**Kick-off: camera quadcopter with daylight and thermal pictures**

Our buyer supplies search and inspection kits to a large equipment manufacturer, which reopens its prices every year. It needs a piloted quadcopter that carries a load under its belly and sends back both pictures. Volume is 12,000 a year.

- Payload: 3 kg, with its own landing gear. Pack: six cells, 22.2 V, 1.3 kg, carried on top. Both come with 20 mm straps. Design for 1.6 times their weight.
- The pack has an XT90 plug, pushed home with up to 60 N.
- Mass without pack and payload: 1,142 g, the figure in the buyer's offer.
- It must fit a 620 by 560 mm tray with its propellers on and free to turn, antennas removed. Leave room for the 254 mm propellers that some users fit for light loads.
- The buyer's two camera cores are each 15.8 mm wide, 14 mm high and 18 mm long. They look the same way and tilt by remote control from 30 degrees above level to straight down. The picture must be steady in a hover with full payload.
- Two control antennas and one video antenna, all with SMA plugs. The video antenna folds down when the pack is off.
- Dry weather, air up to 45 C.
- Software updates without opening the aircraft.
- Factory cost: 700 dollars without the pack, falling 3% a year for three years.

We build small aircraft with our own moulding and machining shop. It cannot cut carbon or glass-epoxy laminate for structural parts, and it has no balancing machine, so rotating parts are balanced by hand.

**Design reasoning**

**What 3 kg asks of four rotors**

Aircraft, pack and payload come to about 1.26 + 1.3 + 3 = 5.56 kg, or 54.5 N. At 1.6 times their weight the payload pulls with 47 N and the pack bears with 20 N, which I round up to 21. I size each rotor for 21 N. Together they give 84 N, 1.54 times the weight. That climbs and steers, but it is short of the 2 to 1 that pilots like.

**Room for the larger propellers**

Six rotors would share the load better. Spaced for 254 mm propellers, their axes stand on a circle of 254 mm radius. Even with 186 mm propellers they span 626 mm across the flats, which misses the tray. Four it is.

The motors stand 360 mm apart in front, 354 mm behind and 312 mm from front to rear. Discs of 254 mm then leave 58 mm between front and rear, and a strip at least 100 mm wide for the pack.

**Propeller and motor as a pair**

The standard propeller is 186 mm across. At 22,000 rpm it should give its 21 N for 0.23 N m, an estimate to be tested. For the same thrust, torque grows with diameter: a 254 mm propeller of the same form takes 0.23 x 254 / 186 = 0.31 N m, over the motor's rated 0.30.

A loaded hover needs 22,000 x √(54.5 / 84) = 17,700 rpm. The pack may sag to 21 V, and winding and bridge take 1.7 V. A 900 rpm/V winding would then reach only 17,400 rpm, so I choose 1,300 rpm/V. Full speed takes 16.9 V of back-EMF.

The bell turns directly on two 685 bearings. Its steel ring has a 1.5 mm wall, which returns the flux of fourteen magnets. Caps and rings are turned, which suits 48,000 of each a year.

**Arms that hold the motors still**

A front arm reaches 113 mm from its outer standoffs to the motor. Taken as a bar 16.2 by 6 mm, it rises by F L³ / 3 E I. In phenolic laminate at 8 GPa that is 4.3 mm under 21 N; in aluminium 6061-T6 it is 0.5 mm. Phenolic 12 mm thick would match that at about the same weight, but it makes the body 6 mm taller. I take aluminium for the arms and the bottom plate. No structural part needs the carbon or glass-epoxy laminate that our shop can't cut.

The bending stress at the outer standoff holes is 21 x 113 / (20.6 x 6² / 6) = 19 MPa, against a yield of 275.

Weight then decides the rest. The arms' roots get windows and the bottom plate gets pockets with a 1 mm floor. The 3 mm top plate mostly ties the standoffs together in its own plane, so it stays in phenolic, at half the density. The cost aim decides the arm's form: it is flat with through features, so one piece turned over serves the other side.

**Closing the body**

Twenty bought hexagon standoffs join the frame. Glass-filled nylon fairings slip over eight of them and are trapped between arms and top plate, without screws of their own. At 12,000 a year moulds pay, and sleeves, vents and grooves come with the shape. The waist panels are unfilled nylon, because their clips must bend. They snap onto the plates.

**Two cameras on one axis**

Side by side with a 3 mm gap, the cores take 34.6 mm of a 39 mm pod. No servo fits inside. One on the tilt axis beside the pod would widen the head by its 17 mm case. So an 8 mm thick servo lies behind the pod, and its 24-tooth pinion drives a sector of a 32-tooth gear on the pod's cover. The tilt runs from 40 degrees up to 90 down: 130 x 32 / 24 = 173 degrees of the servo's 180.

Two curved spring washers drag with 8 N mm, which keeps the pod from shaking in the gears' backlash. A 30 g pod with its weight 14 mm off the axis would add 4 N mm, so the drag holds it up to 8 / 4 = 2 g. The drive is rated at 110 N mm. The cameras' leads leave through the tilt axis, where they bend least.

**Pack, payload and plug**

The pack lies on a die-cut foam pad, 44 by 140 mm. Its 20 mm straps pass through 22 mm slots in the top plate. How tight they must be for friction in the pad to hold the pack is still to be worked out; the bar behind it stands only 1 mm above the pad and marks the place.

The payload's straps pass between the belly rest and the bottom plate. Three M3 screws hold the rest, and the middle one takes up to about 47 x 11 / 16 = 32 N, if the rest bends as a beam over three supports. An M3 screw bears over 2,000 N.

The battery socket sits in a tail panel with a tab in each plate. If the upper tab, 7 by 3 mm, takes half of the plug's 60 N, it shears at 1.4 MPa. The 4.8 mm strip between the socket and the coaxial lead's notch then bends at about 15 x 7 / (4.8 x 3² / 6) = 15 MPa. The laminate stands over 50 in both.

The video antenna stands on a clamped knuckle at the tail and folds forward onto the pad.

**120 amperes in a closed waist**

Ten-gauge leads run from the socket to a four-channel speed controller, which loses an estimated 31 W at full thrust. A 2.5 mm silicone pad carries that heat to a 1.52 mm aluminium sheet taped to the bottom plate. The waist panels are open between their ribs beside the capacitors.

Receivers, video gear and flight controller have three fused feeds, so a short in the video gear does not stop the aircraft. Three wires run along the top of each arm and enter a notch in its fairing.

With the arming switch alone, a hung flight controller would leave only the battery plug to stop the motors, and a hand would have to go between turning propellers. So the left receiver has its own stop line to the speed controller. It takes one more core in each of two leads, and crosses the flight controller's board on a track that the processor doesn't touch. A second switch on the pilot's transmitter, one that springs back, sends 2 ms pulses down it while it is held, 50 a second. After fifty in a row, 50 / 50 = 1 s, the speed controller switches all four motors off until the pack is unplugged. So a brush against the switch in flight doesn't drop the aircraft. A broken wire or a lost link brings no pulses, so neither can trip it.

**Building and opening it**

Frame screws stand in the bottom plate, the arms drop over them, and the standoffs clamp the arms. Motors, boards and the finished camera head follow, then fairings and tail panel. The top plate comes with transmitter, receivers and antenna jacks fitted. Its leads have loops that let it lift 60 mm, so that they can be unplugged. Hood, waist panels, pad, belly rest, antennas and propellers go on last. A 13 by 7.6 mm window in the left waist panel admits a USB-C plug, whose grip is at most 12.35 by 6.5 mm.

**Check against the brief**

- Payload of 3 kg: 84 N of thrust against 54.5 N on paper, short of the 109 N of a 2 to 1 reserve; to be tested in flight, and in wind.
- Payload and plug loads: low by the sums above; to be tested on the first frame. The tension of the pack's straps is still to be worked out.
- Mass of 1,142 g: missed. It comes to about 1,256 g, 10% over, mainly through the aluminium. I must ask the buyer whether its offer can state this.
- Tray of 620 by 560 mm: met, at 546 by 498 mm.
- Room for 254 mm propellers: met. The nearest antenna's plug stands about 20 mm outside the disc, and blades of the standard form pass about 4 mm over the deck screws.
- Camera cores and tilt: met. Both cores fit the pod side by side, in 34.6 of its 39 mm, and it tilts 40 degrees up, for the 30 asked, and 90 down.
- Steady picture: to be tested. I estimate the frame's first mode near 50 Hz; the rotors turn at 295 Hz in a loaded hover.
- SMA antennas and folding: met, with three SMA jacks and a knuckle that folds the video antenna 86 degrees forward from upright.
- Dry weather and air at 45 C: to be tested. The speed controller should reach about 63 C, and more after a long climb, which I have yet to calculate.
- Updates without opening: met for the flight controller, through its USB window, and on paper for the speed controller. Pads on its board alone would mean lifting the top plate for each update, so they serve only to load a boot program before assembly. This takes later updates from the flight controller over the throttle wires, with the pack plugged in and the propellers off. At 19,200 baud, 32 kB takes 32,768 x 10 / 19,200 = 17 s for each motor.
- Cost of 700 dollars, falling to 700 x 0.97³ = 639 in three years: not costed, so neither is shown until parts and labour are priced. The shared arms, phenolic top plate, moulded shells and standard bought parts serve it.

What the design gives up; the first and last points stay open:

- The thrust reserve is thin. A gust could bring the loaded aircraft down on someone, so flight tests with full payload must set a wind limit for the manual, and I must ask the buyer whether it can work within one. With the motors where they stand, stronger rotors can't reach 2 to 1: even with the widest propellers that the tray takes, 560 - 312 = 248 mm, they would draw about 120 x (109 / 84)^1.5 x 186 / 248 = 133 A, over the XT90's peak of 120 A.
- The camera head is not sealed.
- In a crash a front arm bends for good from roughly 300 N at the motor.
- Were the antenna's stalk rigid, rough handling at the rear stop could overload the tail bracket. The stalk is coaxial cable and bends first.
- Balancing 48,000 rotors by hand costs labour.
- Pulling the battery plug is the only hard cut of power. The stop line halts the propellers before a hand goes near them, but it relies on the radio link, on the left receiver, on its 5 V from the flight controller's board and on the speed controller's program. If one of these fails while the flight controller hangs, a hand must still go between turning propellers. So the motor bridges need a cut-out that relies on none of these and is worked from outside the discs. Held for a second in flight, the stop switch drops the aircraft, so it must have a guard.

The model below has no wind limit and no such cut-out yet. Both hold up its release, and so do two trials with the propellers off: of the stop line while the flight controller's processor is halted, and of an update over the throttle wires.

design.py (build123d, millimetres) builds the pieces and their assembly, and ends with product, the parts list, where each made piece names the folder of its shop programs. Its other words: bodies: what moves as one, the first standing still; joins: how the copies of a body hold; joints: a tree, each at 0 in the pose drawn; holds_by: the pair that keeps a setting, or hand, or load; stops: copies that meet at the end of a range; couples: gears, screws, belts and cables; cables: drawn only; order: each copy with the way it comes from, and how far; show: about six seconds of the product at work; yearly: how many are made in a year; spec: the ratings, loads, sizes and flows of such a product; drives: what moves each axis; tools: tool points with their payload; balances: it walks, flies, swims or balances. Part 1 of 3:

FILE: design.py
"""Camera quadcopter with a tilting daylight and thermal head. +x is its left side; the nose points to -y."""

import functools
import math

from build123d import *


# Frame levels
REST_H = 10
PLATE_T = 3
ARM_T = 6
POST_H = 20
Z_BOTTOM = REST_H
Z_ARM = Z_BOTTOM + PLATE_T
Z_ARM_TOP = Z_ARM + ARM_T
Z_TOP = Z_ARM_TOP + POST_H
Z_DECK = Z_TOP + PLATE_T
LONG_POST_H = Z_TOP - Z_ARM

# Mouldings and fastenings
WALL = 1.8
DRAFT = 1
BORE_DRAFT = 0.6
SHUT_OFF = 4  # the lean of an edge along which a mould's halves meet
M3_CLEAR = 3.2
M2_CLEAR, M2_CLOSE = 2.2, 2.05
M3_SINK_D = 6.8
PRESS_NUT_D, PRESS_NUT_H = 4.2, 1.5
WASHER_T = 0.5
PILOT_D, TAPPING_CLEAR = 1.7, 2.4  # for 2.2 screws in plastics
POST_FLATS, POST_TAP = 5, 9  # hexagon standoffs
POST_BORE = 6.25
SLEEVE_D = 9
CORNER_R, EDGE_BREAK = 1.5, 0.2

# Arms: s runs outward along an arm from its motor's axis, t across it toward the tail
FRONT_MOTOR, FRONT_SWEEP = (180, -156), -29
REAR_MOTOR, REAR_SWEEP = (177, 156), 30
MOTOR_PCD = 19
LOBE_R = 5.6
LOBES = [(7.6, 7.4), (-6.2, 7.2)]
PAD_NECK = [(-26, 8.8), (-9, 12.1)]


def on_arm(motor, sweep, s, t):
    c, n = math.cos(math.radians(sweep)), math.sin(math.radians(sweep))
    return (motor[0] + s * c - t * n, motor[1] + s * n + t * c)


front = functools.partial(on_arm, FRONT_MOTOR, FRONT_SWEEP)
rear = functools.partial(on_arm, REAR_MOTOR, REAR_SWEEP)
FRONT_ARM = Location((*FRONT_MOTOR, 0), (0, 0, FRONT_SWEEP))
REAR_ARM = Location((*REAR_MOTOR, 0), (0, 0, REAR_SWEEP))

# Standoffs on the left side
FRONT_POSTS = [front(-113, t) for t in (-8, 8)]
REAR_POSTS = [rear(-119, t) for t in (-10, 10)]
ROOT_POST = rear(-142.5, -9.5)
SHOULDER_POSTS = [(28, -111.5), (26, -70)]
HOOD_POSTS = [(15.5, -117.5), (14, -87.5)]
WAIST_POST = (25, 15.5)

# Outlines that plates, arms and fairings share
NOSE_Y = -123
CHEST_Y = -113
CHEST = [(25.2, -119.6), (37, CHEST_Y), (73, CHEST_Y)]
FRONT_HALF, REAR_HALF = 13, 15
FRONT_DECK_END, REAR_DECK_END = -106, -109.5
FRONT_TAPER = [front(-77, -8.1), front(-77, 8.1), front(-108, FRONT_HALF)]
ARMPIT = front(-180.4, FRONT_HALF)
SEAM_S = -144
HIP = [(22, 24.5), (22, 49), (31, 58), rear(-167, -REAR_HALF)]
TAIL_Y = 91.5
TAIL_CORNER = rear(-155, REAR_HALF)
WAIST_X, DECK_X, EAR_X = 30, 33, 37.5
EARS = [(-47, -12), (9, 44)]
STRAP_SLOT = (22, 2.5)  # passes a 20 mm strap, which comes with the pack or the payload
DECK_STRAPS = (-29, 29)  # each of the pack's straps runs under the top plate from slot to slot, in a way of the slots' size
TAIL_NOTCH_X, TAIL_NOTCH = 17.5, (7, 6.5)

# Windows lighten the arms' roots where the bottom plate closes them, and pockets the inner face of that plate
FRONT_WINDOW = [(2.2, -119.5), (11, -119.5), (11, -113), (23.5, -113), (23.5, -107), (29, -107), (29, -91), (19.3, -91), (19.3, -103.3), (9.5, -103.3), (9.5, -83), (29, -83),
                (29, -74.5), (21.5, -74.5), (21.5, -69), (2.2, -73)]
REAR_WINDOW = [(-123.5, -12.5), (-123.5, 12.5), (-141, 12.5), (-145.5, 8), (-145.5, -5), (-137, -5), (-137, -12.5)]  # s, t
ROOT_WINDOW_R, POCKET_R, POCKET_FLOOR = 2, 3.5, 1
MIDDLE_POCKETS = [(9.5, -119.5, -53), (10.5, -43, -9), (14, 1, 35)]  # half width, y from, y to; between the belly rest's nuts
SIDE_POCKET = (18.5, 29, -107, -74.5)  # x from, x to, y from, y to; between the shoulder's screws

# Fairing noses: s, half width, height, chamfer
FRONT_NOSE = [(FRONT_DECK_END + 0.2, 12.8, 41.8, 2), (-100, 11.8, 41.8, 3.6), (-89, 10.1, 29.5, 2.4), (-75, 7.8, 25.5, 1.8)]
REAR_NOSE = [(REAR_DECK_END + 0.2, 15, 41.8, 2), (-105, 14.1, 41.8, 4), (-93, 11.8, 29.6, 3), (-76, 8.4, 25.8, 2)]
RECESS = 0.8
WIRE_NOTCH = (7.4, 2.6)
MOUTH_LAND, MOUTH_FLARE = 0.3, (3, 3.5)
INLET = [(43.5, 21.8), (64, 21.8), (64, 30), (43.5, 35.2)]
HIP_PANELS = [(-164.3, -147.8, 16, 35.3), (-137, -114.8, 22, 35.5)]  # s from, s to, z from, z to
VENT_Y, VENT_Z, VENT_D, VENT_PITCH = 37, 27, 2, 3.2
VENT_FIELD_END, VENT_FIELD_Z, VENT_FIELD_DEPTH = 47, (18, 34.8), 0.7

# Waist panels
PANEL_X, PANEL_T, PANEL_Y = 28.3, 1.3, (-56.5, 24.2)
RIB_PITCH, RIB_W, RIB_H = 3.4, 1.1, 0.5
FIELD_Z = (17, 34.5)
LOUVRE_Y, MULLION_Y, MULLION_W = -34, -15.5, 1.6  # behind LOUVRE_Y the panel is open between its ribs
CLIP_W, CLIP_T, CLIP_REACH, CLIP_PLAY, CLIP_SEAT = 16, 1.1, 6, 0.15, 1.6
GRIP_RIBS, GRIP_RIB = (4.4, 6.6), (1.1, 0.4)
BARB_W, BARB_H, BARB_CREST, BARB_L, JAW_LEAD = 6, 0.4, (1.9, 2.1), 2.6, 0.6  # 28 degrees on, 38 off
GUIDES, GUIDE_L, GUIDE_LEAD = (-53, MULLION_Y, 11), 2, 1.2  # wedges that lead the panel in between the plates
TOP_CLIPS, BOTTOM_CLIPS = [-2], [-39, 0]
USB_WINDOW = (13, 7.6)  # passes a USB-C plug's grip

# Deck
PAD_W, PAD_Y, PAD_T, PAD_CORNER, PAD_R = 44, (-75, 65), 6, 7, 5
PAD_SLOT, PAD_HOLE = (11.5, 5.5), 6
PAD_AIR_HOLE, PAD_AIR_HOLE_R = [(-2, -4.5), (4.5, 0), (-2, 3.5)], 1
STACK_PITCH = 30.5  # the standard pattern of FPV boards
STACK_Y, VTX_Y = -44.5, 31.25
STACK_SLOT_R, AIR_HOLE = 18.3, (10, STACK_Y)
SMA_AT, SMA_HOLE = (48, -80.5), 6.5  # SMA bulkhead, 1/4-36
REST_W, REST_Y, REST_GROOVE = 30, (-59, 51), (4, 13.7, 6.5)
REST_SCREWS = [(0, y) for y in (-48, -4, 40)]
REST_SLOT_X, REST_SLOT = 6.3, (1.6, 4)  # a pair beside each screw
REST_STRAPS, STRAP_WAY_H, REST_RIB = (-26, 20), 1.8, 2  # the payload's straps pass between the rest and the plate
REST_PANELS, REST_PANEL_Z, REST_PANEL_DEPTH = [(-53, -40), (-23, 11), (28, 44)], (3.5, 7.2), 0.6
TREADS, TREAD_H, TREAD_MARGIN = 5, 0.5, 5

# Hood
HOOD_PLAN = [(7.8, -140.5), (13.3, -135), (14, -122.8), (18.5, -122.4), (21.5, -119), (21.5, -80), (17.5, -76)]
HOOD_ACROSS = [(26, 44.8), (18.6, 45.2), (17.2, 47.6), (15, 48), (7.7, 52.6)]
HOOD_ALONG = [(-145, 44.3), (-120, 52.2), (-97, 52.4), (-81, 45.4), (-72, 45.3)]
HOOD_LIP_Z, HOOD_SEAT = 40.3, 2.5
HOOD_SCOOP = [(4.6, -137.5), (9, -133.5), (5.4, -121.5)]
HOOD_DISH_Y, HOOD_DISH = -107, (9.6, 11)
HOOD_FLUTE_AT, HOOD_FLUTE = (19.2, -102), (19, 2.4)
HOOD_DIMPLES_AT, HOOD_DIMPLE, HOOD_DIMPLE_PITCH = (12.4, -107.5), (0.8, 1.8, 0.3), (1.4, 2.8)
HOOD_BOSS_D = 8.4  # 1 clear of the pinion

# Tail
STOP_W, STOP_Y, STOP_H = 53, (72, 80), 4
STOP_SCREWS = [(x, sum(STOP_Y) / 2) for x in (-17.4, -5.8, 5.8, 17.4)]
BRACKET_T, BRACKET_W, BRACKET_Y = 3, 55, (69, 84)
BRACKET_EYE = (30, 77.5)
BRACKET_ARCH_X, BRACKET_ARCH = 15, (3.6, 1.5, 3)  # width, height, depth
KNUCKLE_Y, KNUCKLE_R, KNUCKLE_W, SWIVEL_W = 100, 7.5, 20, 7
KNUCKLE_CHAMFER = 0.5
KNUCKLE_WEB = 2.5
MAST_LEAN, MAST_OFFSET = 29, 12.6
MAST_FOLDED, MAST_LOWEST, HEEL_REACH = -86.1, 60, 9.7  # its lean on the pad and at the heel's stop
CUP_D, CUP_Z, CUP_FLOOR = 14.5, (8.5, 14.8), 2
NUT_SEAT = (8.2, 1.5)  # holds the SMA nut
TAIL_PANEL_Y, TAIL_PANEL_T, TAIL_PANEL_W = 86.2, PLATE_T, 54
BOTTOM_TAB, TOP_TAB, TAB_R, TAB_PLAY = 16, 7, 1.3, 0.2  # the tabs take the battery plug's push into both plates
SOCKET_Z, SOCKET_PITCH = 21.5, 32  # XT90 socket
COAX_AT, COAX_NOTCH = (9, Z_TOP - 4), 5  # for a 5 x 3 grommet

# Head
HEAD_Y, HEAD_Z = -137, 25
POD_W, POD_R, POD_FACE_Y, POD_FACE = 39, 12.5, -14, (36.6, 17.4)
POD_WALL, POD_EAR_R = 1.6, 5
LENS_X, LENS_D = 9.4, 15.2
CAMERA_W, CAMERA_H, CAMERA_Y = LENS_D + 0.6, 14, (-5, 4)
CAMERA_GAP = 2 * LENS_X - CAMERA_W
COVER_R, COVER_HALF, COVER_WALL = 11, 16.9, 1.4
COVER_SCREW_X, COVER_BRIDGES = 4.4, (1.5, 5.5)  # the slot between the lower and the upper bridge clears the cameras' leads at every tilt, and passes their plugs on edge
FLEX_D, LIP_R = 0.6, 5.7  # the cameras' fine-stranded cores bend over no less than ten diameters
THROAT_W, THROAT_ENDS, THROAT_ANGLE = 1, (-4, -1), -20  # it grips two layers of cores at the tilt axis, and points along the cradle at half tilt
LEAD_GUIDE_T, LEAD_GUIDE_WEB = CAMERA_GAP + 0.4, 1
MODULE, SECTOR_TEETH, PINION_TEETH, BACKLASH = 0.75, 32, 24, 0.12
GEAR_X = (6.7, 10.3)
SERVO_X, SERVO_L, SERVO_T, SERVO_NOSE, SPLINE_D = (-11.5, 5.5), 23.5, 8, 4.2, 3.9
SERVO_Z = Z_TOP - 1 - SERVO_T / 2
SERVO_Y = HEAD_Y + math.sqrt((MODULE * (SECTOR_TEETH + PINION_TEETH) / 2) ** 2 - (SERVO_Z - HEAD_Z) ** 2)
LUG_W, LUG_T, LUG_REACH = 5, 1.5, 2.6
SERVO_LUGS = [(SERVO_X[0] - LUG_REACH, 6.6), (SERVO_X[1] + LUG_REACH, 13.6)]  # from the servo's axis
SPLINE_END, SPLINE_TEETH = 8.3, 15
CHEEK_X = (20, 21.2, 24.5)
CHEEK_OUTLINE = [(-116.3, 38.8), (-133, 38.8), (-145, 32), (-145, 19.5), (-131.5, 10.8), (-123.3, 10.8), (-122.3, 13.1), (-116.3, 13.1)]
CHEEK_FACE = [(-116.3, 32.5), (-131.5, 32.5), (-141, 31), (-141, 20.5), (-129.5, 12.6), (-124, 12.6), (-122.6, 13.6), (-116.3, 13.6)]
CHEEK_PANEL, CHEEK_PANEL_DEPTH = (-127.5, -117.5, 15.4, 29), 0.5
CHEEK_BROW = [(-135.5, 38.6), (-123.6, 38.6), (-123.6, 40.1), (-133.5, 40.1)]
CHEEK_POST_Y, CHEEK_POST_W, CHEEK_TAIL_T = -105, 4.6, 3
CHEEK_SCREWS, CHEEK_PEGS = ([(CHEEK_POST_Y, Z_ARM_TOP + POST_H / 2 + k * reach) for k in (-1, 1)] for reach in (2.8, 7.2))
PEG_D, PEG_L, PEG_PLAY = 2, 2, 0.14  # the pegs set the gears' centre distance
PIVOT_D, PIVOT_PLAY, PIVOT_L, INDEX_OFFSET = 4, 0.04, 3.1, 5.2
SPRING_WASHER, SPRING_WASHER_FREE = (4.2, 8, 0.15), 0.8  # pressed to 0.5, the pair drags with 8 N mm and keeps the head from shaking in its backlash
CRADLE_FLOOR, CRADLE_POST_X, BOARD_BOSS_Z = 1.6, 14.4, 24.5
CRADLE_ROOT_R, CRADLE_CORNER_R = CRADLE_FLOOR / 2, 1
CRADLE_SCREW, CRADLE_TAP, CRADLE_SCREW_SEAT = (14.8, -98.8), 3, 6  # into each front arm
SADDLE_AT, SADDLE_T, SADDLE_GROOVE, SADDLE_FENCE = (-1, -102.5), 3, (4, 0.4), 1.2
LEAD_PAD, LEAD_SQUEEZE = (6, 2), 0.4  # the servo's screws press the pad on the cameras' cores in the saddle
SADDLE_Z = SERVO_Z - SERVO_T / 2 - LEAD_PAD[1] + LEAD_SQUEEZE - FLEX_D

# Boards
BOARD_T, BOARD_R, GROMMET_HOLE, GROMMET_LIP = 1.6, 3, 4, 2.5
ESC_W, ESC_Y = 48, (-21, 69)  # from the stack's centre; behind the bridges stand the capacitors
ESC_TAIL_W, ESC_TAIL_Y = 40, 56  # its tail carries the battery pads and the pack's shunts, between the long standoffs
FC_W, RECEIVER_SOCKET_Y = 40, -6.5
CAMERA_BOARD, CAMERA_BOARD_Y, CAMERA_BOARD_HOLES = (21, 25), -83, [(7.5, -9.5), (-7.5, 9.5)]
CAMERA_BOARD_R, CAMERA_BOARD_HOLE = 1.5, 2.4
FEED_SOCKET, SERVO_SOCKET, CAMERA_SOCKETS = (1.5, 9.2), (-6.3, -2), {"THERMAL": (-6.2, -9), "DAYLIGHT": (1.1, -9)}
STACK_SPACER = 3
Z_ESC = Z_ARM + PRESS_NUT_H + GROMMET_LIP
Z_FC = Z_ESC + BOARD_T + 2 * GROMMET_LIP + STACK_SPACER
USB_Z = Z_FC - 1.6
MOTOR_PAD_X, MOTOR_PAD_Y = 22, (-7.3, 0, 7.3, 23, 30.3, 37.6)
BATTERY_PAD, BATTERY_HOLE, MOTOR_HOLE = (4.7, 64), 4, 2.2
CAN_PITCH, CAN_Y = 8.6, (44.8, 52.3)
CANS = [(k * CAN_PITCH, y) for y, row in zip(CAN_Y, ((-1.5, -0.5, 0.5, 1.5), (-2, -1, 1, 2))) for k in row]  # 8 x 11.5, ahead of the transmitter and behind the louvres
GAP_PAD_Y, GAP_PAD_WINDOW = (-11, 68), (25, 57.5)  # from the stack's centre; the window's width and end
GAP_PAD_INSET, GAP_PAD_NOTCH, GAP_PAD_R, GAP_PAD_T = 0.5, 7.5, 2, 2.5
SINK_T, SINK_HOLE = 1.52, 6.7  # 16 gauge; the hole sits on the belly rest's rear press nut
SINK_SETBACK = 1  # of its window's sides from the gap pad's, clear of the ceramic capacitors that hang under the board
SINK_TAIL = [(19.5, 51), (30.5, 62), (40, 64), (40, 81)]  # 0.7 or more clear of the rear fairings and the battery socket
RECEIVER_AT = (47, -103)
VTX_W, VTX_T, VTX_POST, FAN_D = 37, 8, (5.5, 3), 20  # the rear strap passes between its posts

# Leads between the boards: each core's net and colour, in the order in which the cores lie. Both of a lead's sockets are wired from its list.
# Plugs that fit the same socket have their supply on the same pins. All are JST SH, but for the transmitter's, a latching JST GH that no other fits.
FEEDS = {"FC_BAT": 1, "HEAD_BAT": 0.75, "VIDEO_BAT": 0.75}  # amperes of the time-lag fuse that each has on the speed controller
STACK_LEAD = [*((feed, "red") for feed in FEEDS), ("GND", "black"), ("GND", "black"), ("M1", "white"), ("M2", "yellow"), ("M3", "green"), ("M4", "blue"), ("CURRENT", "orange"), ("STOP", "brown")]
HEAD_LEAD = [("HEAD_BAT", "red"), ("GND", "black"), ("VIDEO_IN", "yellow"), ("GND", "black"), ("SELECT", "green"), ("TILT", "white")]
VIDEO_LEAD, VIDEO_PITCH = [("VIDEO_BAT", "red"), ("GND", "black"), ("VIDEO_OUT", "yellow"), ("GND", "black"), ("VTX_TX", "white")], 1.25
SERVO_LEAD = [("TILT", "orange"), ("+5V", "red"), ("GND", "brown")]
CAMERA_LEADS = {name: [(name, colour), ("+5V", "red"), ("GND", "black")] for name, colour in (("THERMAL", "white"), ("DAYLIGHT", "yellow"))}
RECEIVER_LEADS = {side: [("+5V", "red"), ("GND", "black"), (f"RX{k}", "white"), (f"TX{k}", "yellow"), *stop] for k, side, stop in ((1, 1, [("STOP", "brown")]), (2, -1, []))}
STACK_LEAD_X = 0.5

# Motor 2814, from the arm's top
BELL_D, RING_BORE, RING_Z = 34, 31, (5.5, 22)  # the ring's wall carries the magnets' flux without saturating
RING_PRESS, SPIGOT_T, CAGE_H, CAGE_PLAY = 0.03, 1.3, 0.8, 0.4  # teeth under the cap's spigot space the magnets; their play in degrees
STATOR_D, STATOR_BORE, STATOR_Z, SLOTS = 28, 13, (6.3, 20.3), 12
POLES, MAGNET_T, MAGNET_ARC, MAGNET_Z = 14, 1.2, 22, (6, 19.5)
FOOT_T, FOOT_W, BASE_HUB_D = 4, 5.6, 15
BEARING = (5, 11, 5)  # 685
BEARING_Z, END_FLOAT = (2.7, 15.3), 0.2  # the shaft's screw never loads one bearing against the other
BEARING_STOP_D, BEARING_PRESS = 9.6, 0.012  # N7
SHAFT_D, SHAFT_TOP, COLLAR_D, COLLAR_T, CAP_SEAT_D = 5, 44, 6.8, 1.7, 5.5
SHAFT_PRESS, SHAFT_THREAD_Z, SHAFT_TAP = 0.03, 31.5, 6
CAP_RIM_Z, CAP_HUB_D, CAP_TOP = 23.8, 12, 26.5
COLLAR_Z = BEARING_Z[1] + BEARING[2] + END_FLOAT
CAP_ROOF_Z = COLLAR_Z + COLLAR_T
WINDOWS, WINDOW_R, SPOKE_W, CAP_TURN = 4, (7, RING_BORE / 2 - SPIGOT_T), 4.4, -30

# Propeller, 186 across; the frame and antennas also clear the 10-inch size. Rows: radius, leading edge y and z, trailing edge y and z, thickness
HUB_D, HUB_H, HUB_BORE = 13, 6.5, 5.02
TRAIL_T, TRAIL_WALL, TRAIL_BEVEL = 0.5, 0.9, 0.8  # the thinnest wall that fills runs on to a short bevel at the trailing edge
# The root swells to the hub's height, so that it carries under 30 MPa where they meet.
BLADE = [(3.5, 5.2, -1, -5.2, -1.4, 5.6), (6.5, 4.9, -0.1, -4.8, -1.6, 4.7), (10, 5.2, 1.4, -4.8, -2, 3.6), (15, 6.6, 3, -5.4, -2.7, 2.9), (22, 8.3, 3.9, -7.4, -3.6, 2.4), (31, 9.2, 4.1, -8.8, -3.9, 2.2),
         (45, 9.2, 3.2, -8.5, -3.1, 1.9), (60, 8.3, 2.4, -7, -2, 1.6), (75, 6.5, 1.7, -5.2, -1.1, 1.4), (87, 4.4, 1.2, -3.7, -0.4, 1.2), (93, 1.6, 0.7, -2.4, -0.1, 1.1)]

# Antennas: their stalks are coaxial cable, which bends under a few newtons and so spares the jacks and the knuckle
PLUG_Z, PLUG_H = 5, 8  # above the face that carries the jack
STALK_D, STALK_BEND, STALK_REACH, DIPOLE_Z = 4, 16, 37.5, 144.5
LONG_HALF, SHORT_HALF, LONG_TURN, SHORT_TURN = 137.5, 63, 28, -17
MAST_H, MAST_CAP_D = 119, 30

ON_FLOOR = (Align.CENTER, Align.CENTER, Align.MIN)
HANGING = (Align.CENTER, Align.CENTER, Align.MAX)


def lean(height, angle=DRAFT):
    return abs(height) * math.tan(math.radians(angle))


def both_sides(points):
    return [*points, *((-x, y) for x, y in points)]


def symmetric(half):
    """A whole outline from its left half."""
    return [*half, *((-x, y) for x, y in reversed(half))]


def square(pitch, y=0):
    return [(i * pitch / 2, y + j * pitch / 2) for j in (-1, 1) for i in (-1, 1)]


def rectangle(u0, u1, v0, v1):
    return [(u0, v0), (u1, v0), (u1, v1), (u0, v1)]


def inset(points, by):
    """The polygon with its sides moved inward; by is one distance, or one for each side."""
    by = by if isinstance(by, list) else [by] * len(points)
    sides = list(zip(points, [*points[1:], points[0]]))
    way = math.copysign(1, sum(a[0] * b[1] - a[1] * b[0] for a, b in sides))
    lines = []
    for (a, b), d in zip(sides, by):
        u, v = way * (a[1] - b[1]) / math.dist(a, b), way * (b[0] - a[0]) / math.dist(a, b)
        lines.append((u, v, u * a[0] + v * a[1] + d))
    return [((c * v - w * b) / (a * v - b * u), (a * w - u * c) / (a * v - b * u)) for (a, b, c), (u, v, w) in zip([lines[-1], *lines], lines)]


def outline(points, plane=Plane.XY, radius=0):
    with BuildSketch(plane) as sketch:
        with BuildLine():
            FilletPolyline(*points, radius=radius, close=True) if radius else Polyline(*points, close=True)
        make_face()
    return sketch.sketch


def drafted(points, plane, height, angle=DRAFT, mode=Mode.ADD, radius=0):
    """A prism on the plane that narrows as it leaves it; angle is one draft, or one for each side."""
    far = [lean(height, side) for side in angle] if isinstance(angle, list) else lean(height, angle)
    loft([outline(points, plane, radius), outline(inset(points, far), plane.offset(height), radius and radius - far)], ruled=True, mode=mode)


def pin(at, way, d, length, angle=BORE_DRAFT, mode=Mode.SUBTRACT):
    """A round boss or cored hole, d across at its start, that narrows along its way."""
    with Locations(Plane(at, z_dir=way)):
        Cone(d / 2, d / 2 - lean(length, angle), length, align=ON_FLOOR, mode=mode) if angle else Cylinder(d / 2, length, align=ON_FLOOR, mode=mode)


def turned(profile, mode=Mode.ADD):
    revolve(outline(profile, Plane.XZ), Axis.Z, mode=mode)


def level(z):
    return Plane.XY.offset(z)


def mirrored(part):
    with BuildPart() as other:
        add(part)
        mirror(about=Plane.YZ, mode=Mode.REPLACE)
    return other.part


UP, DOWN = (0, 0, 1), (0, 0, -1)
MOTOR_SCREWS = square(MOTOR_PCD / math.sqrt(2))


# ---- Plates and arms ----

def barb_slots(edge, clips):
    with BuildSketch() as slots, Locations(*both_sides([(edge - CLIP_REACH + BARB_L + 0.1 - STRAP_SLOT[1] / 2, y) for y in clips])):
        SlotOverall(BARB_W + 3, STRAP_SLOT[1], rotation=90)
    return slots.sketch


def tab_slot(tab):
    with BuildSketch() as slot, Locations((0, TAIL_PANEL_Y + TAIL_PANEL_T / 2)):
        SlotCenterToCenter(tab + 2 * TAB_R, TAIL_PANEL_T + TAB_PLAY)
    return slot.sketch


def make_top_plate():
    ears = [p for a, b in EARS for p in ((DECK_X, a), (EAR_X, a + 5), (EAR_X, b - 4), (DECK_X, b))]
    half = [(19.3, NOSE_Y), *CHEST[1:], front(FRONT_DECK_END, -12.8), front(FRONT_DECK_END, FRONT_HALF), front(-172, FRONT_HALF), (DECK_X, -56), *ears, (34, 54), HIP[-1],
            rear(REAR_DECK_END, -REAR_HALF), rear(REAR_DECK_END, REAR_HALF), TAIL_CORNER]
    with BuildPart() as plate:
        with BuildSketch():
            add(outline(symmetric(half), radius=2))
            with Locations((sum(GEAR_X) / 2, NOSE_Y)):
                RectangleRounded(5, 30, CORNER_R, mode=Mode.SUBTRACT)  # for the pinion
            with Locations(*both_sides([(DECK_X + 0.5, y) for y in DECK_STRAPS])):
                SlotOverall(*STRAP_SLOT, rotation=90, mode=Mode.SUBTRACT)
            add([barb_slots(DECK_X, TOP_CLIPS), tab_slot(TOP_TAB)], mode=Mode.SUBTRACT)
            with Locations((0, STACK_Y)), PolarLocations(STACK_SLOT_R, 4, 45):
                SlotOverall(10, M3_CLEAR, mode=Mode.SUBTRACT)
        extrude(amount=PLATE_T)
        with Locations(*both_sides([*FRONT_POSTS, *REAR_POSTS, ROOT_POST, *SHOULDER_POSTS, *HOOD_POSTS, WAIST_POST]), *square(STACK_PITCH, VTX_Y), AIR_HOLE):
            Hole(M3_CLEAR / 2)
        with Locations(*STOP_SCREWS):
            Hole(PRESS_NUT_D / 2)
        with Locations(*both_sides([SMA_AT])):
            Hole(SMA_HOLE / 2)
    return plate.part


def floor_pockets():
    with BuildSketch(level(POCKET_FLOOR)) as pockets:
        add(outline(rectangle(*SIDE_POCKET), radius=POCKET_R))
        mirror(about=Plane.YZ)
        for half, *ends in MIDDLE_POCKETS:
            add(outline(rectangle(-half, half, *ends), radius=POCKET_R))
    return pockets.sketch


def make_bottom_plate():
    half = [(WAIST_X - 3, NOSE_Y + 1), (WAIST_X + 1, NOSE_Y + 5), (WAIST_X + 1, -62), (WAIST_X, -56), (WAIST_X, PANEL_Y[1]), (HIP[0][0], PANEL_Y[1] + 1), *HIP[1:],
            rear(REAR_DECK_END, -REAR_HALF), rear(REAR_DECK_END, REAR_HALF), TAIL_CORNER]
    with BuildPart() as plate:
        with BuildSketch():
            add(outline(symmetric(half), radius=2))
            for x, y in both_sides([ROOT_POST]):
                with Locations(Location((x, y), -90 + math.copysign(REAR_SWEEP, x))), Locations((5, 0)):
                    SlotCenterToCenter(10, 7, mode=Mode.SUBTRACT)  # clears the head of the arm's root screw
            with Locations(*both_sides([(TAIL_NOTCH_X, TAIL_Y)])):
                RectangleRounded(TAIL_NOTCH[0], 2 * TAIL_NOTCH[1], 2.5, mode=Mode.SUBTRACT)
            add([barb_slots(WAIST_X, BOTTOM_CLIPS), tab_slot(BOTTOM_TAB)], mode=Mode.SUBTRACT)
        extrude(amount=PLATE_T)
        extrude(floor_pockets(), PLATE_T, dir=UP, mode=Mode.SUBTRACT)
        with Locations(*both_sides([*REAR_POSTS, *SHOULDER_POSTS, *HOOD_POSTS, WAIST_POST])):
            Hole(M3_CLEAR / 2)
        with Locations(*REST_SCREWS):
            Hole(PRESS_NUT_D / 2)
        with Locations(*(Plane((x, y, 0), z_dir=DOWN) for x, y in square(STACK_PITCH, STACK_Y))):
            CounterSinkHole(PRESS_NUT_D / 2, M3_SINK_D / 2, counter_sink_angle=90)  # stack screws and their press nuts
    return plate.part


def routed_arm(place, root, window, holes, tapped=None):
    """An arm from its root's outline, which runs from the leading to the trailing side of the neck."""
    (s0, t0), (s1, t1) = PAD_NECK
    neck = [(s0, t0), (s1, t1), (LOBES[0][0], LOBES[0][1]), (LOBES[0][0], -LOBES[0][1]), (s1, -t1), (s0, -t0)]
    with BuildPart() as arm:
        with BuildSketch() as plan:
            add(outline([*root, *(place(s, t) for s, t in neck)], radius=[*[1.3] * len(root), 30, 0, 0, 0, 0, 30]))
            with Locations(*(place(s, side * t) for s, t in LOBES for side in (-1, 1))):
                Circle(LOBE_R)
            fillet([v for v in plan.vertices() if math.dist((v.X, v.Y), place(0, 0)) < 12], 2)
            add(outline(window, radius=ROOT_WINDOW_R), mode=Mode.SUBTRACT)
        extrude(amount=ARM_T)
        with Locations(*holes, *(place(s, t) for s, t in MOTOR_SCREWS)):
            Hole(M3_CLEAR / 2)
        if tapped:
            pin((*tapped, 0), UP, CRADLE_TAP, ARM_T, 0)
    return arm.part


def make_front_arm():
    nose = NOSE_Y + 1.3
    root = [FRONT_TAPER[0], CHEST[2], CHEST[1], (25.2, -119.6), (25.2, -115.4), (CHEEK_X[0] - 0.3, -115.4), (CHEEK_X[0] - 0.3, nose), (0.2, nose), (0.2, -71), (25, -66), (25, -61.5), front(-176.5, FRONT_HALF), *FRONT_TAPER[:0:-1]]
    return routed_arm(front, root, FRONT_WINDOW, [*FRONT_POSTS, *SHOULDER_POSTS, *HOOD_POSTS], CRADLE_SCREW)


def make_rear_arm():
    side = [(-79, 9), (REAR_DECK_END, REAR_HALF), (SEAM_S + 2.2, REAR_HALF), (SEAM_S - 4, REAR_HALF - 6.2)]
    root = [rear(s, -t) for s, t in side] + [rear(s, t) for s, t in reversed(side)]
    return routed_arm(rear, root, [rear(s, t) for s, t in REAR_WINDOW], [*REAR_POSTS, ROOT_POST])


def make_tail_panel():
    low, high, edge = Z_ARM + 0.05, Z_TOP - 0.05, TAIL_PANEL_W / 2
    half = [(BOTTOM_TAB / 2, Z_BOTTOM + TAB_PLAY), (BOTTOM_TAB / 2, low), (edge, low), (edge, high), (TOP_TAB / 2, high), (TOP_TAB / 2, Z_DECK - TAB_PLAY)]
    with BuildPart() as panel:
        with BuildSketch():
            add(outline(symmetric(half), radius=TAB_R))
            with Locations((0, SOCKET_Z)):
                RectangleRounded(23.4, 12.4, CORNER_R, mode=Mode.SUBTRACT)
            with Locations((COAX_AT[0], COAX_AT[1] + COAX_NOTCH)):
                SlotCenterToCenter(2 * COAX_NOTCH, COAX_NOTCH, rotation=90, mode=Mode.SUBTRACT)  # open, so that the coaxial lead lifts out with the deck
        extrude(amount=TAIL_PANEL_T)
        with Locations(*both_sides([(SOCKET_PITCH / 2, SOCKET_Z)])):
            Hole(M3_CLEAR / 2)
    return panel.part


PAD_OUTLINE = symmetric([(PAD_W / 2 - PAD_CORNER, PAD_Y[0]), (PAD_W / 2, PAD_Y[0] + PAD_CORNER), (PAD_W / 2, PAD_Y[1] - PAD_CORNER), (PAD_W / 2 - PAD_CORNER, PAD_Y[1])])


def make_deck_pad():
    with BuildPart() as pad:
        with BuildSketch():
            add(outline(PAD_OUTLINE, radius=PAD_R))
            with Locations((0, STACK_Y)), PolarLocations(STACK_SLOT_R, 4, 45):
                SlotOverall(*PAD_SLOT, mode=Mode.SUBTRACT)
            with Locations(*square(STACK_PITCH, VTX_Y)):
                Circle(PAD_HOLE / 2, mode=Mode.SUBTRACT)
            with Locations(AIR_HOLE):
                add(outline(PAD_AIR_HOLE, radius=PAD_AIR_HOLE_R), mode=Mode.SUBTRACT)
        extrude(amount=PAD_T)
    return pad.part


def gap_pad_half(setback=0):
    (y0, y1), (w, end), (near, far) = GAP_PAD_Y, GAP_PAD_WINDOW, ((STACK_PITCH + k * GAP_PAD_NOTCH) / 2 for k in (-1, 1))
    (edge, _), shoulder, (tail, neck), _ = inset(ESC_OUTLINE, GAP_PAD_INSET)[:4]
    side = w / 2 + setback
    return [(side, end), (side, far), (far, far), (far, near), (side, near), (side, y0), (edge, y0), shoulder, (tail, neck), (tail, y1)]


def make_gap_pad():
    """Under the speed controller's transistors, shunts and battery pads, which sink into it, and notched round two grommets: it insulates them, bears the board's tail, and leads their heat to the heat sink."""
    with BuildPart() as pad:
        extrude(outline(symmetric(gap_pad_half()), radius=GAP_PAD_R), GAP_PAD_T, dir=UP)
    return pad.part


def heat_sink_corners():
    return symmetric([*((x, STACK_Y + y) for x, y in gap_pad_half(SINK_SETBACK)[:-1]), *SINK_TAIL])


def make_heat_sink():
    """It lies under the gap pad and runs back beneath the transmitter's fan, and spreads the speed controller's heat over the bottom plate."""
    with BuildPart() as sink:
        extrude(outline(heat_sink_corners(), radius=GAP_PAD_R), SINK_T, dir=UP)
        with Locations(REST_SCREWS[-1]):
            Hole(SINK_HOLE / 2)
    return sink.part


# ---- Fairings ----

FRONT_PLAN = [*CHEST, FRONT_TAPER[0], front(-75, -6.1), front(-75, 6.1), *FRONT_TAPER[1:], ARMPIT]
REAR_PLAN = [*HIP, rear(REAR_DECK_END, -REAR_HALF), rear(-78, -8.8), rear(-76, -6.8), rear(-76, 6.8), rear(-78, 8.8), rear(REAR_DECK_END, REAR_HALF), TAIL_CORNER,
             (24, TAIL_CORNER[1]), (24, 80), (16, 70), (16, HIP[0][1])]


def nose_roof(arm, rows, under=0.0):
    """All that lies below the top plate and a fairing's sloping, chamfered nose."""
    rows = [*rows, (rows[-1][0] + 2, rows[-1][1] - 0.3, rows[-1][2] - 0.5, rows[-1][3])]
    with BuildPart() as roof:
        sections = []
        for (s, half, z, edge), steep in zip(rows, (1, 1.3, 1.3, 1, 1)):
            top, flat = z - under * steep, half - edge - under * 0.4
            sections.append(outline([(-half - 3, 0), (half + 3, 0), (half + 3, top - half - 3 + flat), (flat, top), (-flat, top), (-half - 3, top - half - 3 + flat)], Plane.YZ.offset(s)))
        loft(sections, ruled=True)
        with Locations((rows[0][0], 0, 0)):
            Box(120, 160, Z_TOP, align=(Align.MAX, Align.CENTER, Align.MIN))
    return arm * roof.part


def fairing_body(plan, open_sides, floor, arm, rows, under=0.0, past=0.0):
    """A fairing's outer body, or with under its room, which runs past the sides that are open to the fuselage."""
    with BuildPart() as body:
        drafted(inset(plan, [under] * (len(plan) - open_sides) + [-past] * open_sides), level(floor), Z_DECK - floor, BORE_DRAFT)
        add(nose_roof(arm, rows, under), mode=Mode.INTERSECT)
    return body.part


front_body = functools.partial(fairing_body, FRONT_PLAN, 1, Z_ARM_TOP, FRONT_ARM, FRONT_NOSE)
rear_body = functools.partial(fairing_body, REAR_PLAN, 4, Z_ARM, REAR_ARM, REAR_NOSE)


def nose_details(arm, rows, posts):
    """Sleeves for the standoffs, the flute down the nose, and the notch for the motor wires."""
    for x, y in posts:
        pin((x, y, Z_TOP), DOWN, SLEEVE_D, POST_H, mode=Mode.ADD)
        pin((x, y, Z_ARM_TOP), UP, POST_BORE + 2 * lean(POST_H, BORE_DRAFT), POST_H)
    (s0, _, z0, _), (s1, _, z1, _), (s2, _, z2, _) = rows[1:]
    with BuildPart() as flute:
        drafted([(s0 + 2.5, -4.4), (s2 - 3, -3), (s2 - 3, 3), (s0 + 2.5, 4.4)], level(Z_DECK), -POST_H, radius=1.5)
        add(nose_roof(Location(), rows, RECESS), mode=Mode.SUBTRACT)
    add(arm * flute.part, mode=Mode.SUBTRACT)
    add(wire_notch(arm, rows), mode=Mode.SUBTRACT)


def wire_notch(arm, rows):
    with BuildPart() as notch:
        drafted(rectangle(rows[-1][0] - 3, rows[-1][0] + 1, -WIRE_NOTCH[0] / 2, WIRE_NOTCH[0] / 2), level(Z_ARM_TOP), WIRE_NOTCH[1], 5)
    return arm * notch.part


def front_mouth():
    """A chamfer inside the end of each wall. It grows toward the top, so that the edges of the open side lean."""
    with BuildPart() as mouth:
        sections = []
        for rise in (0, POST_H):
            a, *_, b = inset(FRONT_PLAN, [WALL + lean(rise, BORE_DRAFT)] * (len(FRONT_PLAN) - 1) + [MOUTH_LAND + lean(rise, SHUT_OFF)])
            sections.append(outline([a, b, (b[0] - MOUTH_FLARE[0], b[1] + MOUTH_FLARE[1]), (a[0] - MOUTH_FLARE[0], a[1] - MOUTH_FLARE[1])], level(Z_ARM_TOP + rise)))
        loft(sections, ruled=True)
    return mouth.part


@functools.cache
def make_left_front_fairing():
    with BuildPart() as fairing:
        add(front_body())
        add([front_body(WALL, 2), front_mouth()], mode=Mode.SUBTRACT)
        nose_details(FRONT_ARM, FRONT_NOSE, FRONT_POSTS)
        drafted(INLET, Plane.XZ.offset(-CHEST_Y), -WALL - 0.6, 30, Mode.SUBTRACT, radius=3.2)
    return fairing.part


def make_right_front_fairing():
    return mirrored(make_left_front_fairing())


def arm_seat():
    """What the rear arm takes from under its fairing."""
    with BuildPart() as seat:
        drafted(rectangle(SEAM_S - lean(ARM_T / 2, SHUT_OFF), 100, -150, 150), level(Z_ARM), ARM_T, SHUT_OFF)
    return REAR_ARM * seat.part


def strap_way(y):
    """The room of one of the pack's straps under the top plate, where it crosses a rear fairing."""
    with BuildPart() as way:
        drafted(rectangle(0, EAR_X, y - STRAP_SLOT[0] / 2, y + STRAP_SLOT[0] / 2), level(Z_TOP - STRAP_SLOT[1]), PLATE_T, -5)
    return way.part


def wall_plane(a, b):
    """The upright plane through a and b; it faces to the right of that way."""
    return Plane((*a, 0), x_dir=(b[0] - a[0], b[1] - a[1], 0), z_dir=(b[1] - a[1], a[0] - b[0], 0))


def sunk_panel(plane, u0, u1, z0, z1, corner=3, depth=RECESS + 0.15):
    points = [(u0 + corner, z0), (u1, z0), (u1, z1 - corner), (u1 - corner, z1), (u0, z1), (u0, z0 + corner)]
    drafted(points, plane, -depth, 45, Mode.SUBTRACT)


def vent_field():
    """The sunk field round the vent; it runs out behind the waist panel."""
    (x, y), (z0, z1) = HIP[0], VENT_FIELD_Z
    with BuildPart() as field:
        drafted([(x + RECESS, z0 - 2 * RECESS), (x + RECESS, z1 + 2 * RECESS), (x - VENT_FIELD_DEPTH, z1), (x - VENT_FIELD_DEPTH, z0)], Plane.XZ.offset(1 - y), y - 1 - VENT_FIELD_END, BORE_DRAFT)
    return field.part


@functools.cache
def make_left_rear_fairing():
    flank, hip = wall_plane(rear(0, -REAR_HALF), rear(1, -REAR_HALF)), wall_plane(HIP[1], HIP[2])
    with BuildPart() as fairing:
        add(rear_body())
        add(rear_body(WALL, 2), mode=Mode.SUBTRACT)
        add([arm_seat(), strap_way(DECK_STRAPS[1]), vent_field()], mode=Mode.SUBTRACT)
        nose_details(REAR_ARM, REAR_NOSE, REAR_POSTS)
        for panel in HIP_PANELS:
            sunk_panel(flank, *panel)
        sunk_panel(hip, 2.4, 10.4, *HIP_PANELS[0][2:])
        extrude(outline([(0, -0.7), (0.9, 0.2), (-0.9, 0.2)], Plane(flank.from_local_coords((SEAM_S - 1.2, Z_ARM + 1.5)), flank.x_dir, DOWN)), Z_TOP - Z_ARM, dir=UP, mode=Mode.SUBTRACT)
        for row in range(-2, 3):
            for k in range(4 + row % 2):
                pin((HIP[0][0], VENT_Y + (k - 1.5 - row % 2 / 2) * VENT_PITCH, VENT_Z + row * VENT_PITCH * 0.87), (-1, 0, 0), VENT_D, WALL + 0.5, 0)
        x, y = TAIL_PANEL_W / 2 + 0.2, TAIL_PANEL_Y - 0.05  # groove for the tail panel
        drafted([(x - 2.6, y), (x - 2.6, y - 1.6), (x + 1.6, y - 1.6), (x + 1.6, y + TAIL_PANEL_T + 1.5), (x, y + TAIL_PANEL_T + 1.5), (x, y)], level(Z_TOP), -LONG_POST_H, BORE_DRAFT)
    return fairing.part


def make_right_rear_fairing():
    return mirrored(make_left_rear_fairing())


CLIPS = [(DECK_X, y, Z_DECK, 1) for y in TOP_CLIPS] + [(WAIST_X, y, Z_BOTTOM, -1) for y in BOTTOM_CLIPS]  # plate's edge, place, outer face, side


def clip_channel(edge, y, face, side):
    """The room of a plate's edge in a clip."""
    with BuildPart() as channel:
        drafted(rectangle(y - CLIP_W / 2 - 1, y + CLIP_W / 2 + 1, face + side * CLIP_PLAY, face - side * (PLATE_T + CLIP_PLAY)), Plane.YZ.offset(edge - 7), 7.1, BORE_DRAFT)
    return channel.part

def clip_block(edge, y, outer, side):
    """A clip's body outside the panel. Its ends lean, since the mould's halves meet along them."""
    with BuildPart() as block:
        section = rectangle(y - CLIP_W / 2, y + CLIP_W / 2, outer + side * (CLIP_T + CLIP_PLAY), outer - side * (PLATE_T + CLIP_SEAT))
        drafted(section, Plane.YZ.offset(PANEL_X), edge + CLIP_T + 0.1 - PANEL_X, [DRAFT, SHUT_OFF] * 2)
    return block.part


def across_clip(points, edge, y, face, side):
    """An outline in a clip's middle plane, measured outward from its jaw's tip and from the plate's outer face."""
    return outline([(edge - CLIP_REACH + u, face + side * v) for u, v in points], Plane.XZ.offset(-y))


def clip_window(*clip):
    """The opening through which the mould forms the sloping back of a barb. It widens outward."""
    edge, y, *_ = clip
    crest, out = BARB_CREST[1], CLIP_REACH + 3
    flare, u0 = lean(out - crest, SHUT_OFF), edge - CLIP_REACH
    with BuildPart() as window:
        extrude(across_clip([(crest, -BARB_H), (BARB_L + (BARB_L - crest) / 2, BARB_H / 2), (out, 0.3), (out, -2.5), (crest, flare - 2.5)], *clip), BARB_W, both=True)
        plan = [(u0 + crest, y - BARB_W / 2), (u0 + out, y - BARB_W / 2 - flare), (u0 + out, y + BARB_W / 2 + flare), (u0 + crest, y + BARB_W / 2)]
        extrude(outline(plan), 2 * Z_DECK, dir=UP, mode=Mode.INTERSECT)
    return window.part


def add_clip(*clip):
    """It straddles a plate's edge; the barb on its outer jaw drops into a slot, and a pull on the ribs lifts it out again."""
    edge, y, outer, side = clip
    top, seat, back = outer + side * (CLIP_T + CLIP_PLAY), outer - side * (PLATE_T + CLIP_SEAT), edge + CLIP_T + 0.1
    inside, ramp = Plane.YZ.offset(PANEL_X), lambda u: (u, JAW_LEAD - u * (JAW_LEAD + BARB_H) / BARB_CREST[0])
    add(clip_block(*clip))
    drafted(rectangle(y - CLIP_W / 2, y + CLIP_W / 2, top, outer), inside, edge - CLIP_REACH - PANEL_X)
    for middle in (y + way * reach for way in (-1, 1) for reach in GRIP_RIBS):
        drafted(rectangle(middle - GRIP_RIB[0] / 2, middle + GRIP_RIB[0] / 2, top - side * 0.4, seat + side * 0.4), Plane.YZ.offset(back), GRIP_RIB[1], 10)
    add(clip_channel(*clip), mode=Mode.SUBTRACT)
    extrude(across_clip([ramp(-0.2), ramp(1.1), (-0.2, 0)], *clip), CLIP_W, both=True, mode=Mode.SUBTRACT)
    extrude(across_clip([ramp(0.5), ramp(BARB_CREST[0]), (CLIP_REACH / 2, -BARB_H), (CLIP_REACH / 2, JAW_LEAD), (0.5, JAW_LEAD)], *clip), BARB_W / 2, both=True)
    add(clip_window(*clip), mode=Mode.SUBTRACT)


def waist_panel(service_window):
    (y0, y1), z0, z1, face = PANEL_Y, Z_ARM + 0.1, Z_TOP - 0.1, PANEL_X + PANEL_T
    inside = Plane.YZ.offset(PANEL_X)
    with BuildPart() as panel:
        drafted(rectangle(y0, y1, z0, z1), inside, PANEL_T + 0.8)
        field = rectangle(y0 + 2, y1 - 2.5, *FIELD_Z)
        drafted(field, Plane.YZ.offset(face + 0.8), -0.8, 20, Mode.SUBTRACT)
        with BuildSketch(Plane.YZ.offset(face)) as ribs:
            with Locations(*((y0 - 8 + k * RIB_PITCH, (z0 + z1) / 2) for k in range(29))):
                Rectangle(40, RIB_W, rotation=-45)
            with Locations((MULLION_Y, (z0 + z1) / 2)):
                Rectangle(MULLION_W, 40)
            add(outline(inset(field, -0.5)), mode=Mode.INTERSECT)
        extrude(amount=RIB_H)
        with BuildSketch(mode=Mode.PRIVATE) as louvres:
            add(outline(rectangle(LOUVRE_Y, y1 - 3.5, FIELD_Z[0] + 1, FIELD_Z[1] - 1)))
            add(ribs.sketch_local, mode=Mode.SUBTRACT)
        extrude([inside * gap for gap in louvres.faces() if gap.area > 4], PANEL_T, dir=(1, 0, 0), mode=Mode.SUBTRACT)
        drafted(rectangle(y1 - 1.6, y1, z0, z1), inside, HIP[0][0] - PANEL_X)
        extrude(outline([(HIP[0][0] + 2 * GUIDE_L, z0), (HIP[0][0], z0 + 2 * GUIDE_LEAD), (HIP[0][0], z0)], Plane.XZ.offset(-y1)), 2, both=True, mode=Mode.SUBTRACT)
        for y in DECK_STRAPS:  # notches for the pack's straps
            for side in (-1, 1):
                drafted(rectangle(y - STRAP_SLOT[0] / 2, y + STRAP_SLOT[0] / 2, Z_TOP - STRAP_SLOT[1], Z_DECK), inside, side * (PANEL_X - HIP[0][0] + 1), -DRAFT, Mode.SUBTRACT)
        for z, way in ((z0, 1), (z1, -1)):
            slope = [(PANEL_X, z), (PANEL_X - GUIDE_L, z + way * GUIDE_LEAD)]
            for y in GUIDES:
                extrude(outline([*slope, (PANEL_X - GUIDE_L, z + way * 2.4), (PANEL_X, z + way * 3.5)], Plane.XZ.offset(-y)), RIB_W / 2, both=True)
        for clip in CLIPS:
            add_clip(*clip)
        if service_window:
            w, h = USB_WINDOW
            drafted(rectangle(STACK_Y - w / 2 - 1.2, STACK_Y + w / 2 + 1.2, USB_Z - h / 2 - 1.2, USB_Z + h / 2 + 1.2), Plane.YZ.offset(face), 0.8)
            drafted(rectangle(STACK_Y - w / 2, STACK_Y + w / 2, USB_Z - h / 2, USB_Z + h / 2), Plane.YZ.offset(face + 1), -PANEL_T - 1, mode=Mode.SUBTRACT, radius=1.5)
    return panel.part


def make_left_waist_panel():
    return waist_panel(True)


def make_right_waist_panel():
    return mirrored(waist_panel(False))


def rest_groove(under=0.0):
    flat, edge, depth = REST_GROOVE
    with BuildPart() as groove:
        extrude(outline(symmetric([(flat, depth + under), (edge + 1.5 * under, 0)]), Plane.XZ), 70, both=True)
    return groove.part


def strap_ways():
    with BuildPart() as ways:
        for y in REST_STRAPS:
            drafted(rectangle(-REST_W, REST_W, y - STRAP_SLOT[0] / 2, y + STRAP_SLOT[0] / 2), level(REST_H), -STRAP_WAY_H)
    return ways.part


def rest_slots():
    w, length = REST_SLOT
    with BuildPart() as slots:
        for x, y in both_sides([(REST_SLOT_X, y) for _, y in REST_SCREWS]):
            drafted(rectangle(x - w / 2, x + w / 2, y - length / 2, y + length / 2), level(0), REST_H - 1, BORE_DRAFT, radius=0.6)
    return slots.part


def make_belly_rest():
    flat, edge, depth = REST_GROOVE
    ribs = [REST_Y[0] + WALL - REST_RIB / 2, *(y + k * (STRAP_SLOT[0] + REST_RIB) / 2 for y in REST_STRAPS for k in (-1, 1)), REST_Y[1] - WALL + REST_RIB / 2]
    with BuildPart() as rest:
        drafted(rectangle(-REST_W / 2, REST_W / 2, *REST_Y), level(REST_H), -REST_H)
        add(rest_groove(), mode=Mode.SUBTRACT)
        with BuildPart(mode=Mode.SUBTRACT):  # cored from above
            for a, b in zip(ribs, ribs[1:]):
                for side in (-1, 1):
                    drafted(rectangle(side * (flat + 1.2), side * (REST_W / 2 - WALL), a + REST_RIB / 2, b - REST_RIB / 2), level(REST_H), -REST_H)
            add(rest_groove(2.2), mode=Mode.SUBTRACT)
        add([strap_ways(), rest_slots()], mode=Mode.SUBTRACT)
        for side in (-1, 1):
            for ends in REST_PANELS:
                drafted(rectangle(*ends, *REST_PANEL_Z), Plane.YZ.offset(side * REST_W / 2), -side * REST_PANEL_DEPTH, 30, Mode.SUBTRACT)
            for k in range(1, TREADS + 1):  # steps in the flanks grip the payload
                x, z = flat + (edge - flat) * k / (TREADS + 0.5), depth * (1 - k / (TREADS + 0.5))
                step = [(side * (x + 0.05), z - TREAD_H), (side * (x - 0.05), z + TREAD_H), (side * (x - 1.2), z + TREAD_H)]
                extrude(outline(step, Plane.XZ.offset(-sum(REST_Y) / 2)), (REST_Y[1] - REST_Y[0]) / 2 - TREAD_MARGIN, both=True, mode=Mode.SUBTRACT)
        with Locations(*(Plane((x, y, depth), z_dir=DOWN) for x, y in REST_SCREWS)):
            CounterSinkHole(M3_CLEAR / 2, M3_SINK_D / 2, counter_sink_angle=90)
    return rest.part


def hood_roof(under):
    with BuildPart() as roof:
        extrude(outline(inset(symmetric([(26, 30), *HOOD_ACROSS]), under), Plane.XZ), 150)
        extrude(outline(inset([(HOOD_ALONG[0][0], 30), *HOOD_ALONG, (HOOD_ALONG[-1][0], 30)], under), Plane.YZ), 30, both=True, mode=Mode.INTERSECT)
    return roof.part


def hood_body(under=0.0):
    with BuildPart() as body:
        drafted(inset(symmetric(HOOD_PLAN), under), level(HOOD_LIP_Z), 14, 2)
        add(hood_roof(under), mode=Mode.INTERSECT)
    return body.part


def hood_seat():
    with BuildPart() as seat:
        drafted(rectangle(-80, 80, NOSE_Y - 0.4, 0), level(HOOD_LIP_Z), Z_DECK - HOOD_LIP_Z, 5)
    return seat.part


def hood_room():
    with BuildPart() as room:
        add(hood_body(WALL))
        for x, y in both_sides(HOOD_POSTS):
            pin((x, y, HOOD_LIP_Z), UP, HOOD_BOSS_D, 12, -DRAFT)
    return room.part


def make_hood():
    with BuildPart() as hood:
        add(hood_body())
        add(hood_room(), mode=Mode.SUBTRACT)
        add(hood_seat(), mode=Mode.SUBTRACT)
        dish = rectangle(-HOOD_DISH[0] / 2, HOOD_DISH[0] / 2, HOOD_DISH_Y - HOOD_DISH[1] / 2, HOOD_DISH_Y + HOOD_DISH[1] / 2)
        for plan, ((y0, z0), (y1, z1)) in ((symmetric(HOOD_SCOOP), HOOD_ALONG[0:2]), (dish, HOOD_ALONG[1:3])):  # recesses with chamfered edges
            slope = Plane((0, y0, z0), (1, 0, 0), (0, z0 - z1, y1 - y0))
            drafted([(x, (y - y0) / slope.y_dir.Y) for x, y in plan], slope.offset(0.1), -RECESS - 0.1, 45, Mode.SUBTRACT, radius=1.5)
        with BuildPart(mode=Mode.SUBTRACT):  # a grid of dimples on each flank
            w, length, depth = HOOD_DIMPLE
            with BuildSketch(level(Z_DECK)), Locations(*both_sides([HOOD_DIMPLES_AT])), GridLocations(*HOOD_DIMPLE_PITCH, 3, 3):
                SlotOverall(length, w, rotation=90)
            extrude(amount=12)
            add(hood_roof(depth), mode=Mode.SUBTRACT)
        with BuildPart(mode=Mode.SUBTRACT):  # a flute in each ledge, between the screws
            (length, w), floor = HOOD_FLUTE, Z_DECK + HOOD_SEAT
            for x, y in both_sides([HOOD_FLUTE_AT]):
                drafted(rectangle(x - w / 2, x + w / 2, y - length / 2, y + length / 2), level(floor), 4, -3, radius=1)
        for x, y in both_sides(HOOD_POSTS):
            pin((x, y, Z_DECK + HOOD_SEAT), UP, 6.1, 10, -DRAFT)
            pin((x, y, Z_DECK), UP, M3_CLEAR + 0.1, HOOD_SEAT)
    return hood.part


# ---- Tail ----

def make_battery_stop():
    with BuildPart() as stop:
        drafted(rectangle(-STOP_W / 2, STOP_W / 2, *STOP_Y), level(0), STOP_H)
        for x, y in STOP_SCREWS:
            reach = (3 if abs(x) > 10 else 0) + 5
            drafted(rectangle(x - math.copysign(5, x), x + math.copysign(reach, x), y - 3, y + 3), level(STOP_H), -2, mode=Mode.SUBTRACT, radius=1.5)
            pin((x, y, 0), UP, M3_CLEAR + 0.1, 2)
    return stop.part


def bracket_arches():
    w, h, depth = BRACKET_ARCH
    with BuildPart() as arches:
        with BuildSketch(Plane.XZ.offset(-BRACKET_Y[0])), Locations(*both_sides([(BRACKET_ARCH_X, h - w / 2)])):
            Circle(w / 2)
        extrude(amount=-depth)
    return arches.part


def make_tail_bracket():
    """Its origin lies on the deck; the knuckle's axis is level with the deck."""
    y0, y1 = BRACKET_Y
    with BuildPart() as bracket:
        drafted(symmetric([(BRACKET_W / 2, y0), (BRACKET_W / 2, y1 - 2), (KNUCKLE_W / 2 + 4, y1), (KNUCKLE_W / 2, KNUCKLE_Y - KNUCKLE_R - 2)]), level(0), BRACKET_T)
        for x, y in both_sides([BRACKET_EYE]):
            pin((x, y, 0), UP, 7.5, BRACKET_T - 0.5, DRAFT, Mode.ADD)
            pin((x, y, 0), UP, M3_CLEAR, BRACKET_T)
        for x, y in STOP_SCREWS:
            pin((x, y, 0), UP, M3_CLEAR + 0.1, BRACKET_T)
        add(bracket_arches(), mode=Mode.SUBTRACT)
        for side in (-1, 1):
            with BuildSketch(Plane.YZ.offset(side * SWIVEL_W / 2), mode=Mode.PRIVATE) as cheek:
                with Locations((KNUCKLE_Y, 0)):
                    Circle(KNUCKLE_R)
                add(outline([(y1 + 2, 0), (KNUCKLE_Y, 0), (KNUCKLE_Y - 4, KNUCKLE_R - 1.5), (y1 + 2.1, BRACKET_T)]))
            with BuildPart() as lug:
                extrude(cheek.sketch, side * (KNUCKLE_W - SWIVEL_W) / 2)
                chamfer(lug.faces().sort_by(Axis.X, reverse=side < 0)[-1].edges().filter_by(lambda edge: edge.bounding_box().size.Z > 1), KNUCKLE_CHAMFER)
            pin((side * KNUCKLE_W / 2, KNUCKLE_Y, 0), (-side, 0, 0), 9.6, (KNUCKLE_W - SWIVEL_W) / 2 - KNUCKLE_WEB, 2)
            pin((side * (SWIVEL_W / 2 + KNUCKLE_WEB), KNUCKLE_Y, 0), (-side, 0, 0), M3_CLEAR + 0.1, KNUCKLE_WEB)
        for start, z, floor in ((KNUCKLE_Y - KNUCKLE_R - 1, KNUCKLE_R, 0), (KNUCKLE_Y - KNUCKLE_R - 1, -KNUCKLE_R, 0), (y1, KNUCKLE_R, BRACKET_T)):
            drafted(rectangle(-SWIVEL_W / 2 - 0.15, SWIVEL_W / 2 + 0.15, start, KNUCKLE_Y + 9), level(z), floor - z, BORE_DRAFT, Mode.SUBTRACT)
    return bracket.part
